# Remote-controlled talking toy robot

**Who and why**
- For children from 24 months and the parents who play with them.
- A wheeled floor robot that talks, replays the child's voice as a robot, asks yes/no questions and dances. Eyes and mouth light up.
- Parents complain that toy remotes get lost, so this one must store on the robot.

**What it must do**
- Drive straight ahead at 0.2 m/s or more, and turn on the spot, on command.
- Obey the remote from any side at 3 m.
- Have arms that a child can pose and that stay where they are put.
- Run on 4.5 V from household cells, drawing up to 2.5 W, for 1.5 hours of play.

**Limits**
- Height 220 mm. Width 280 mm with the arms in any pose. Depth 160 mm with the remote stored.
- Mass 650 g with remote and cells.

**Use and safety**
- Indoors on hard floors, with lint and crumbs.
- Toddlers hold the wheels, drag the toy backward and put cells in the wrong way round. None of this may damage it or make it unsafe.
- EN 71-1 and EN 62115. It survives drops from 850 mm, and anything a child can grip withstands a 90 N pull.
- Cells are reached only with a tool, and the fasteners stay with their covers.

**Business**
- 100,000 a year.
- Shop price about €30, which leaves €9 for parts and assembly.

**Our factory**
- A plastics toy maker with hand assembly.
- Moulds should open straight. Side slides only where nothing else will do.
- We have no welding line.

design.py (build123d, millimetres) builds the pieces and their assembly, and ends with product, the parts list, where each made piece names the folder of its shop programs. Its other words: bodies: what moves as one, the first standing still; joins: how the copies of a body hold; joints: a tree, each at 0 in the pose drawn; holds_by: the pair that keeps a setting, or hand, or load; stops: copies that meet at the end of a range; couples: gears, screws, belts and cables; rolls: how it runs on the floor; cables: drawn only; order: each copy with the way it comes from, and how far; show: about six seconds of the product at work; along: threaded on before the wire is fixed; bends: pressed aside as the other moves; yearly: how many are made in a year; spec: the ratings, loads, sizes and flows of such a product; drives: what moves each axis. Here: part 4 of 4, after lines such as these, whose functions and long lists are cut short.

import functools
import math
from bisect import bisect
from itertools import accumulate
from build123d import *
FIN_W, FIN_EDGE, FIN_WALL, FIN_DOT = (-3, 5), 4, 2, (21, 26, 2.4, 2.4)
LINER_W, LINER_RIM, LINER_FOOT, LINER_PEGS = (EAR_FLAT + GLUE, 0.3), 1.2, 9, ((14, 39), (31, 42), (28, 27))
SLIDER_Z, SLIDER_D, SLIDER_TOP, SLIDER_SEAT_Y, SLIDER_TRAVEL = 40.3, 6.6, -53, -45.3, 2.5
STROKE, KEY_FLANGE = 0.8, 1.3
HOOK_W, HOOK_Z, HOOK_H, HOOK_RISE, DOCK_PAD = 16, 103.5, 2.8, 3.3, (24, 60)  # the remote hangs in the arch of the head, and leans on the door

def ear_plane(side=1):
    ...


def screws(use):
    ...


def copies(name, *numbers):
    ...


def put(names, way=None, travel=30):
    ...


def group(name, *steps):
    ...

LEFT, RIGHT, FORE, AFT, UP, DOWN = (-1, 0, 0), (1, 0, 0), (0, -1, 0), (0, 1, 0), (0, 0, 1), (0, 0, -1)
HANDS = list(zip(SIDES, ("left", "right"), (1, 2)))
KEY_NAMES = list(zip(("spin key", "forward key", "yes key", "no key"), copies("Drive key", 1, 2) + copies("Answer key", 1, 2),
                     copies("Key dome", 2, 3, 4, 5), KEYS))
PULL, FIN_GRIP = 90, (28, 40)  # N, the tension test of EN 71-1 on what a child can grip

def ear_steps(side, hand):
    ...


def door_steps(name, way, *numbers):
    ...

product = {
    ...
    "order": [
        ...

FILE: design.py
        group("rear head", put("Rear head-1"), put("Speaker-1", FORE, 70), put("@speaker clamp", FORE, 70), put(screws("speaker"), FORE, 70),
              put("@receiver", FORE), put(screws("receiver"), FORE), put("Crown window-1", UP), put(screws("crown"), DOWN, 20)),
        *(ear_steps(side, hand) for side, hand, _ in HANDS),
        group("head", put("Front head-1"), put("Microphone-1", AFT, 50), put("Face panel-1", AFT, 70), put("@baffle", AFT, 70),
              put(screws("baffle"), AFT, 50), *(put(f"@{hand} {part}", AFT, 50) for part in ("arm", "ear") for _, hand, _ in HANDS),
              put("@rear head", AFT, 70), put(screws("head"), AFT, 90)),
        group("remote board", put("Remote board-1"), put("Infrared LED-1", FORE), put(["Slide switch-2", "Switch lever-2"], AFT),
              *(put(f"@dome {n}", AFT) for n in range(2, 6))),
        group("remote back", put("Remote back-1"), put(copies("Door insert", 3, 4), FORE),
              *(put(plate, FORE) for plate in ("AAA contact-2", "@sprung plate 4", "@sprung plate 5"))),
        door_steps("Battery door", AFT, 1, 2), door_steps("Remote door", FORE, 3, 4),
        group("remote", put("Remote front-1"), put([*(row[1] for row in KEY_NAMES), "Mode slider-1", "Emitter window-1"], FORE),
              put("@remote board", FORE), put(screws("remote board"), FORE),
              put("@remote back", FORE), put(screws("remote"), FORE), put(copies("AAA cell", 1, 2), FORE), put("@remote door", FORE)),
        # The front torso lies on its face, and all comes from behind. Each plug goes into the main board, which lies open, as its unit is laid in.
        put("Front torso-1"), put("Chest window-1", AFT, 60), put("Chest button-1", AFT, 60), put("Power slider-1", AFT, 60),
        put("@main board", AFT, 50), put(screws("main board"), AFT, 50),
        put("@head", AFT, 30), put("@base", AFT, 50), put("@rear torso", AFT, 60), put(screws("torso") + screws("base"), AFT, 70),
        put(copies("AA cell", 1, 2, 3), AFT, 40), put("@battery door", AFT),
        {"put": ["@remote"], "path": [[0, 0, HOOK_RISE + 0.3], [0, 30, 0]]},
    ],
    "show": [
        {"move": {"power slider": -SLIDER_TRAVEL}, "seconds": 0.2},
        {"move": {"power slider": SLIDER_TRAVEL}, "seconds": 0.3},
        {"light": True, "seconds": 0.3},
        {"move": {"left shoulder": 110, "right shoulder": 110}, "seconds": 1.2},
        {"move": {"chest button": STROKE}, "seconds": 0.2},
        {"move": {"chest button": 0}, "seconds": 0.2},
        {"move": {"forward key": STROKE}, "seconds": 0.2},
        {"move": {"left drive wheel": 1080}, "seconds": 2.4, "steady": True},
        {"move": {"forward key": 0}, "seconds": 0.2},
        {"move": {"left shoulder": 0, "right shoulder": 180}, "seconds": 1.3},
    ],
    "spec": {"size": [230, None, 200], "grams": 590, "volts": 4.5, "watts": 2.5, "use": "toy", "drop_mm": 850,  # mass estimated: robot 500 g and remote 90 g, with their cells
             "loads": [{"on": "Right ear-1", "newtons": PULL, "way": RIGHT, "at": list(ear_plane().from_local_coords((*FIN_GRIP, FIN_W[1])))},
                       {"on": "Right fin liner-1", "newtons": PULL, "way": RIGHT, "at": list(ear_plane().from_local_coords((*FIN_GRIP, LINER_W[0])))},
                       *({"on": copy, "newtons": PULL, "way": way}
                         for copy, way in (("Claw peg half-2", DOWN), ("Outer hub-2", RIGHT), ("Remote front-1", DOWN)))]},
}
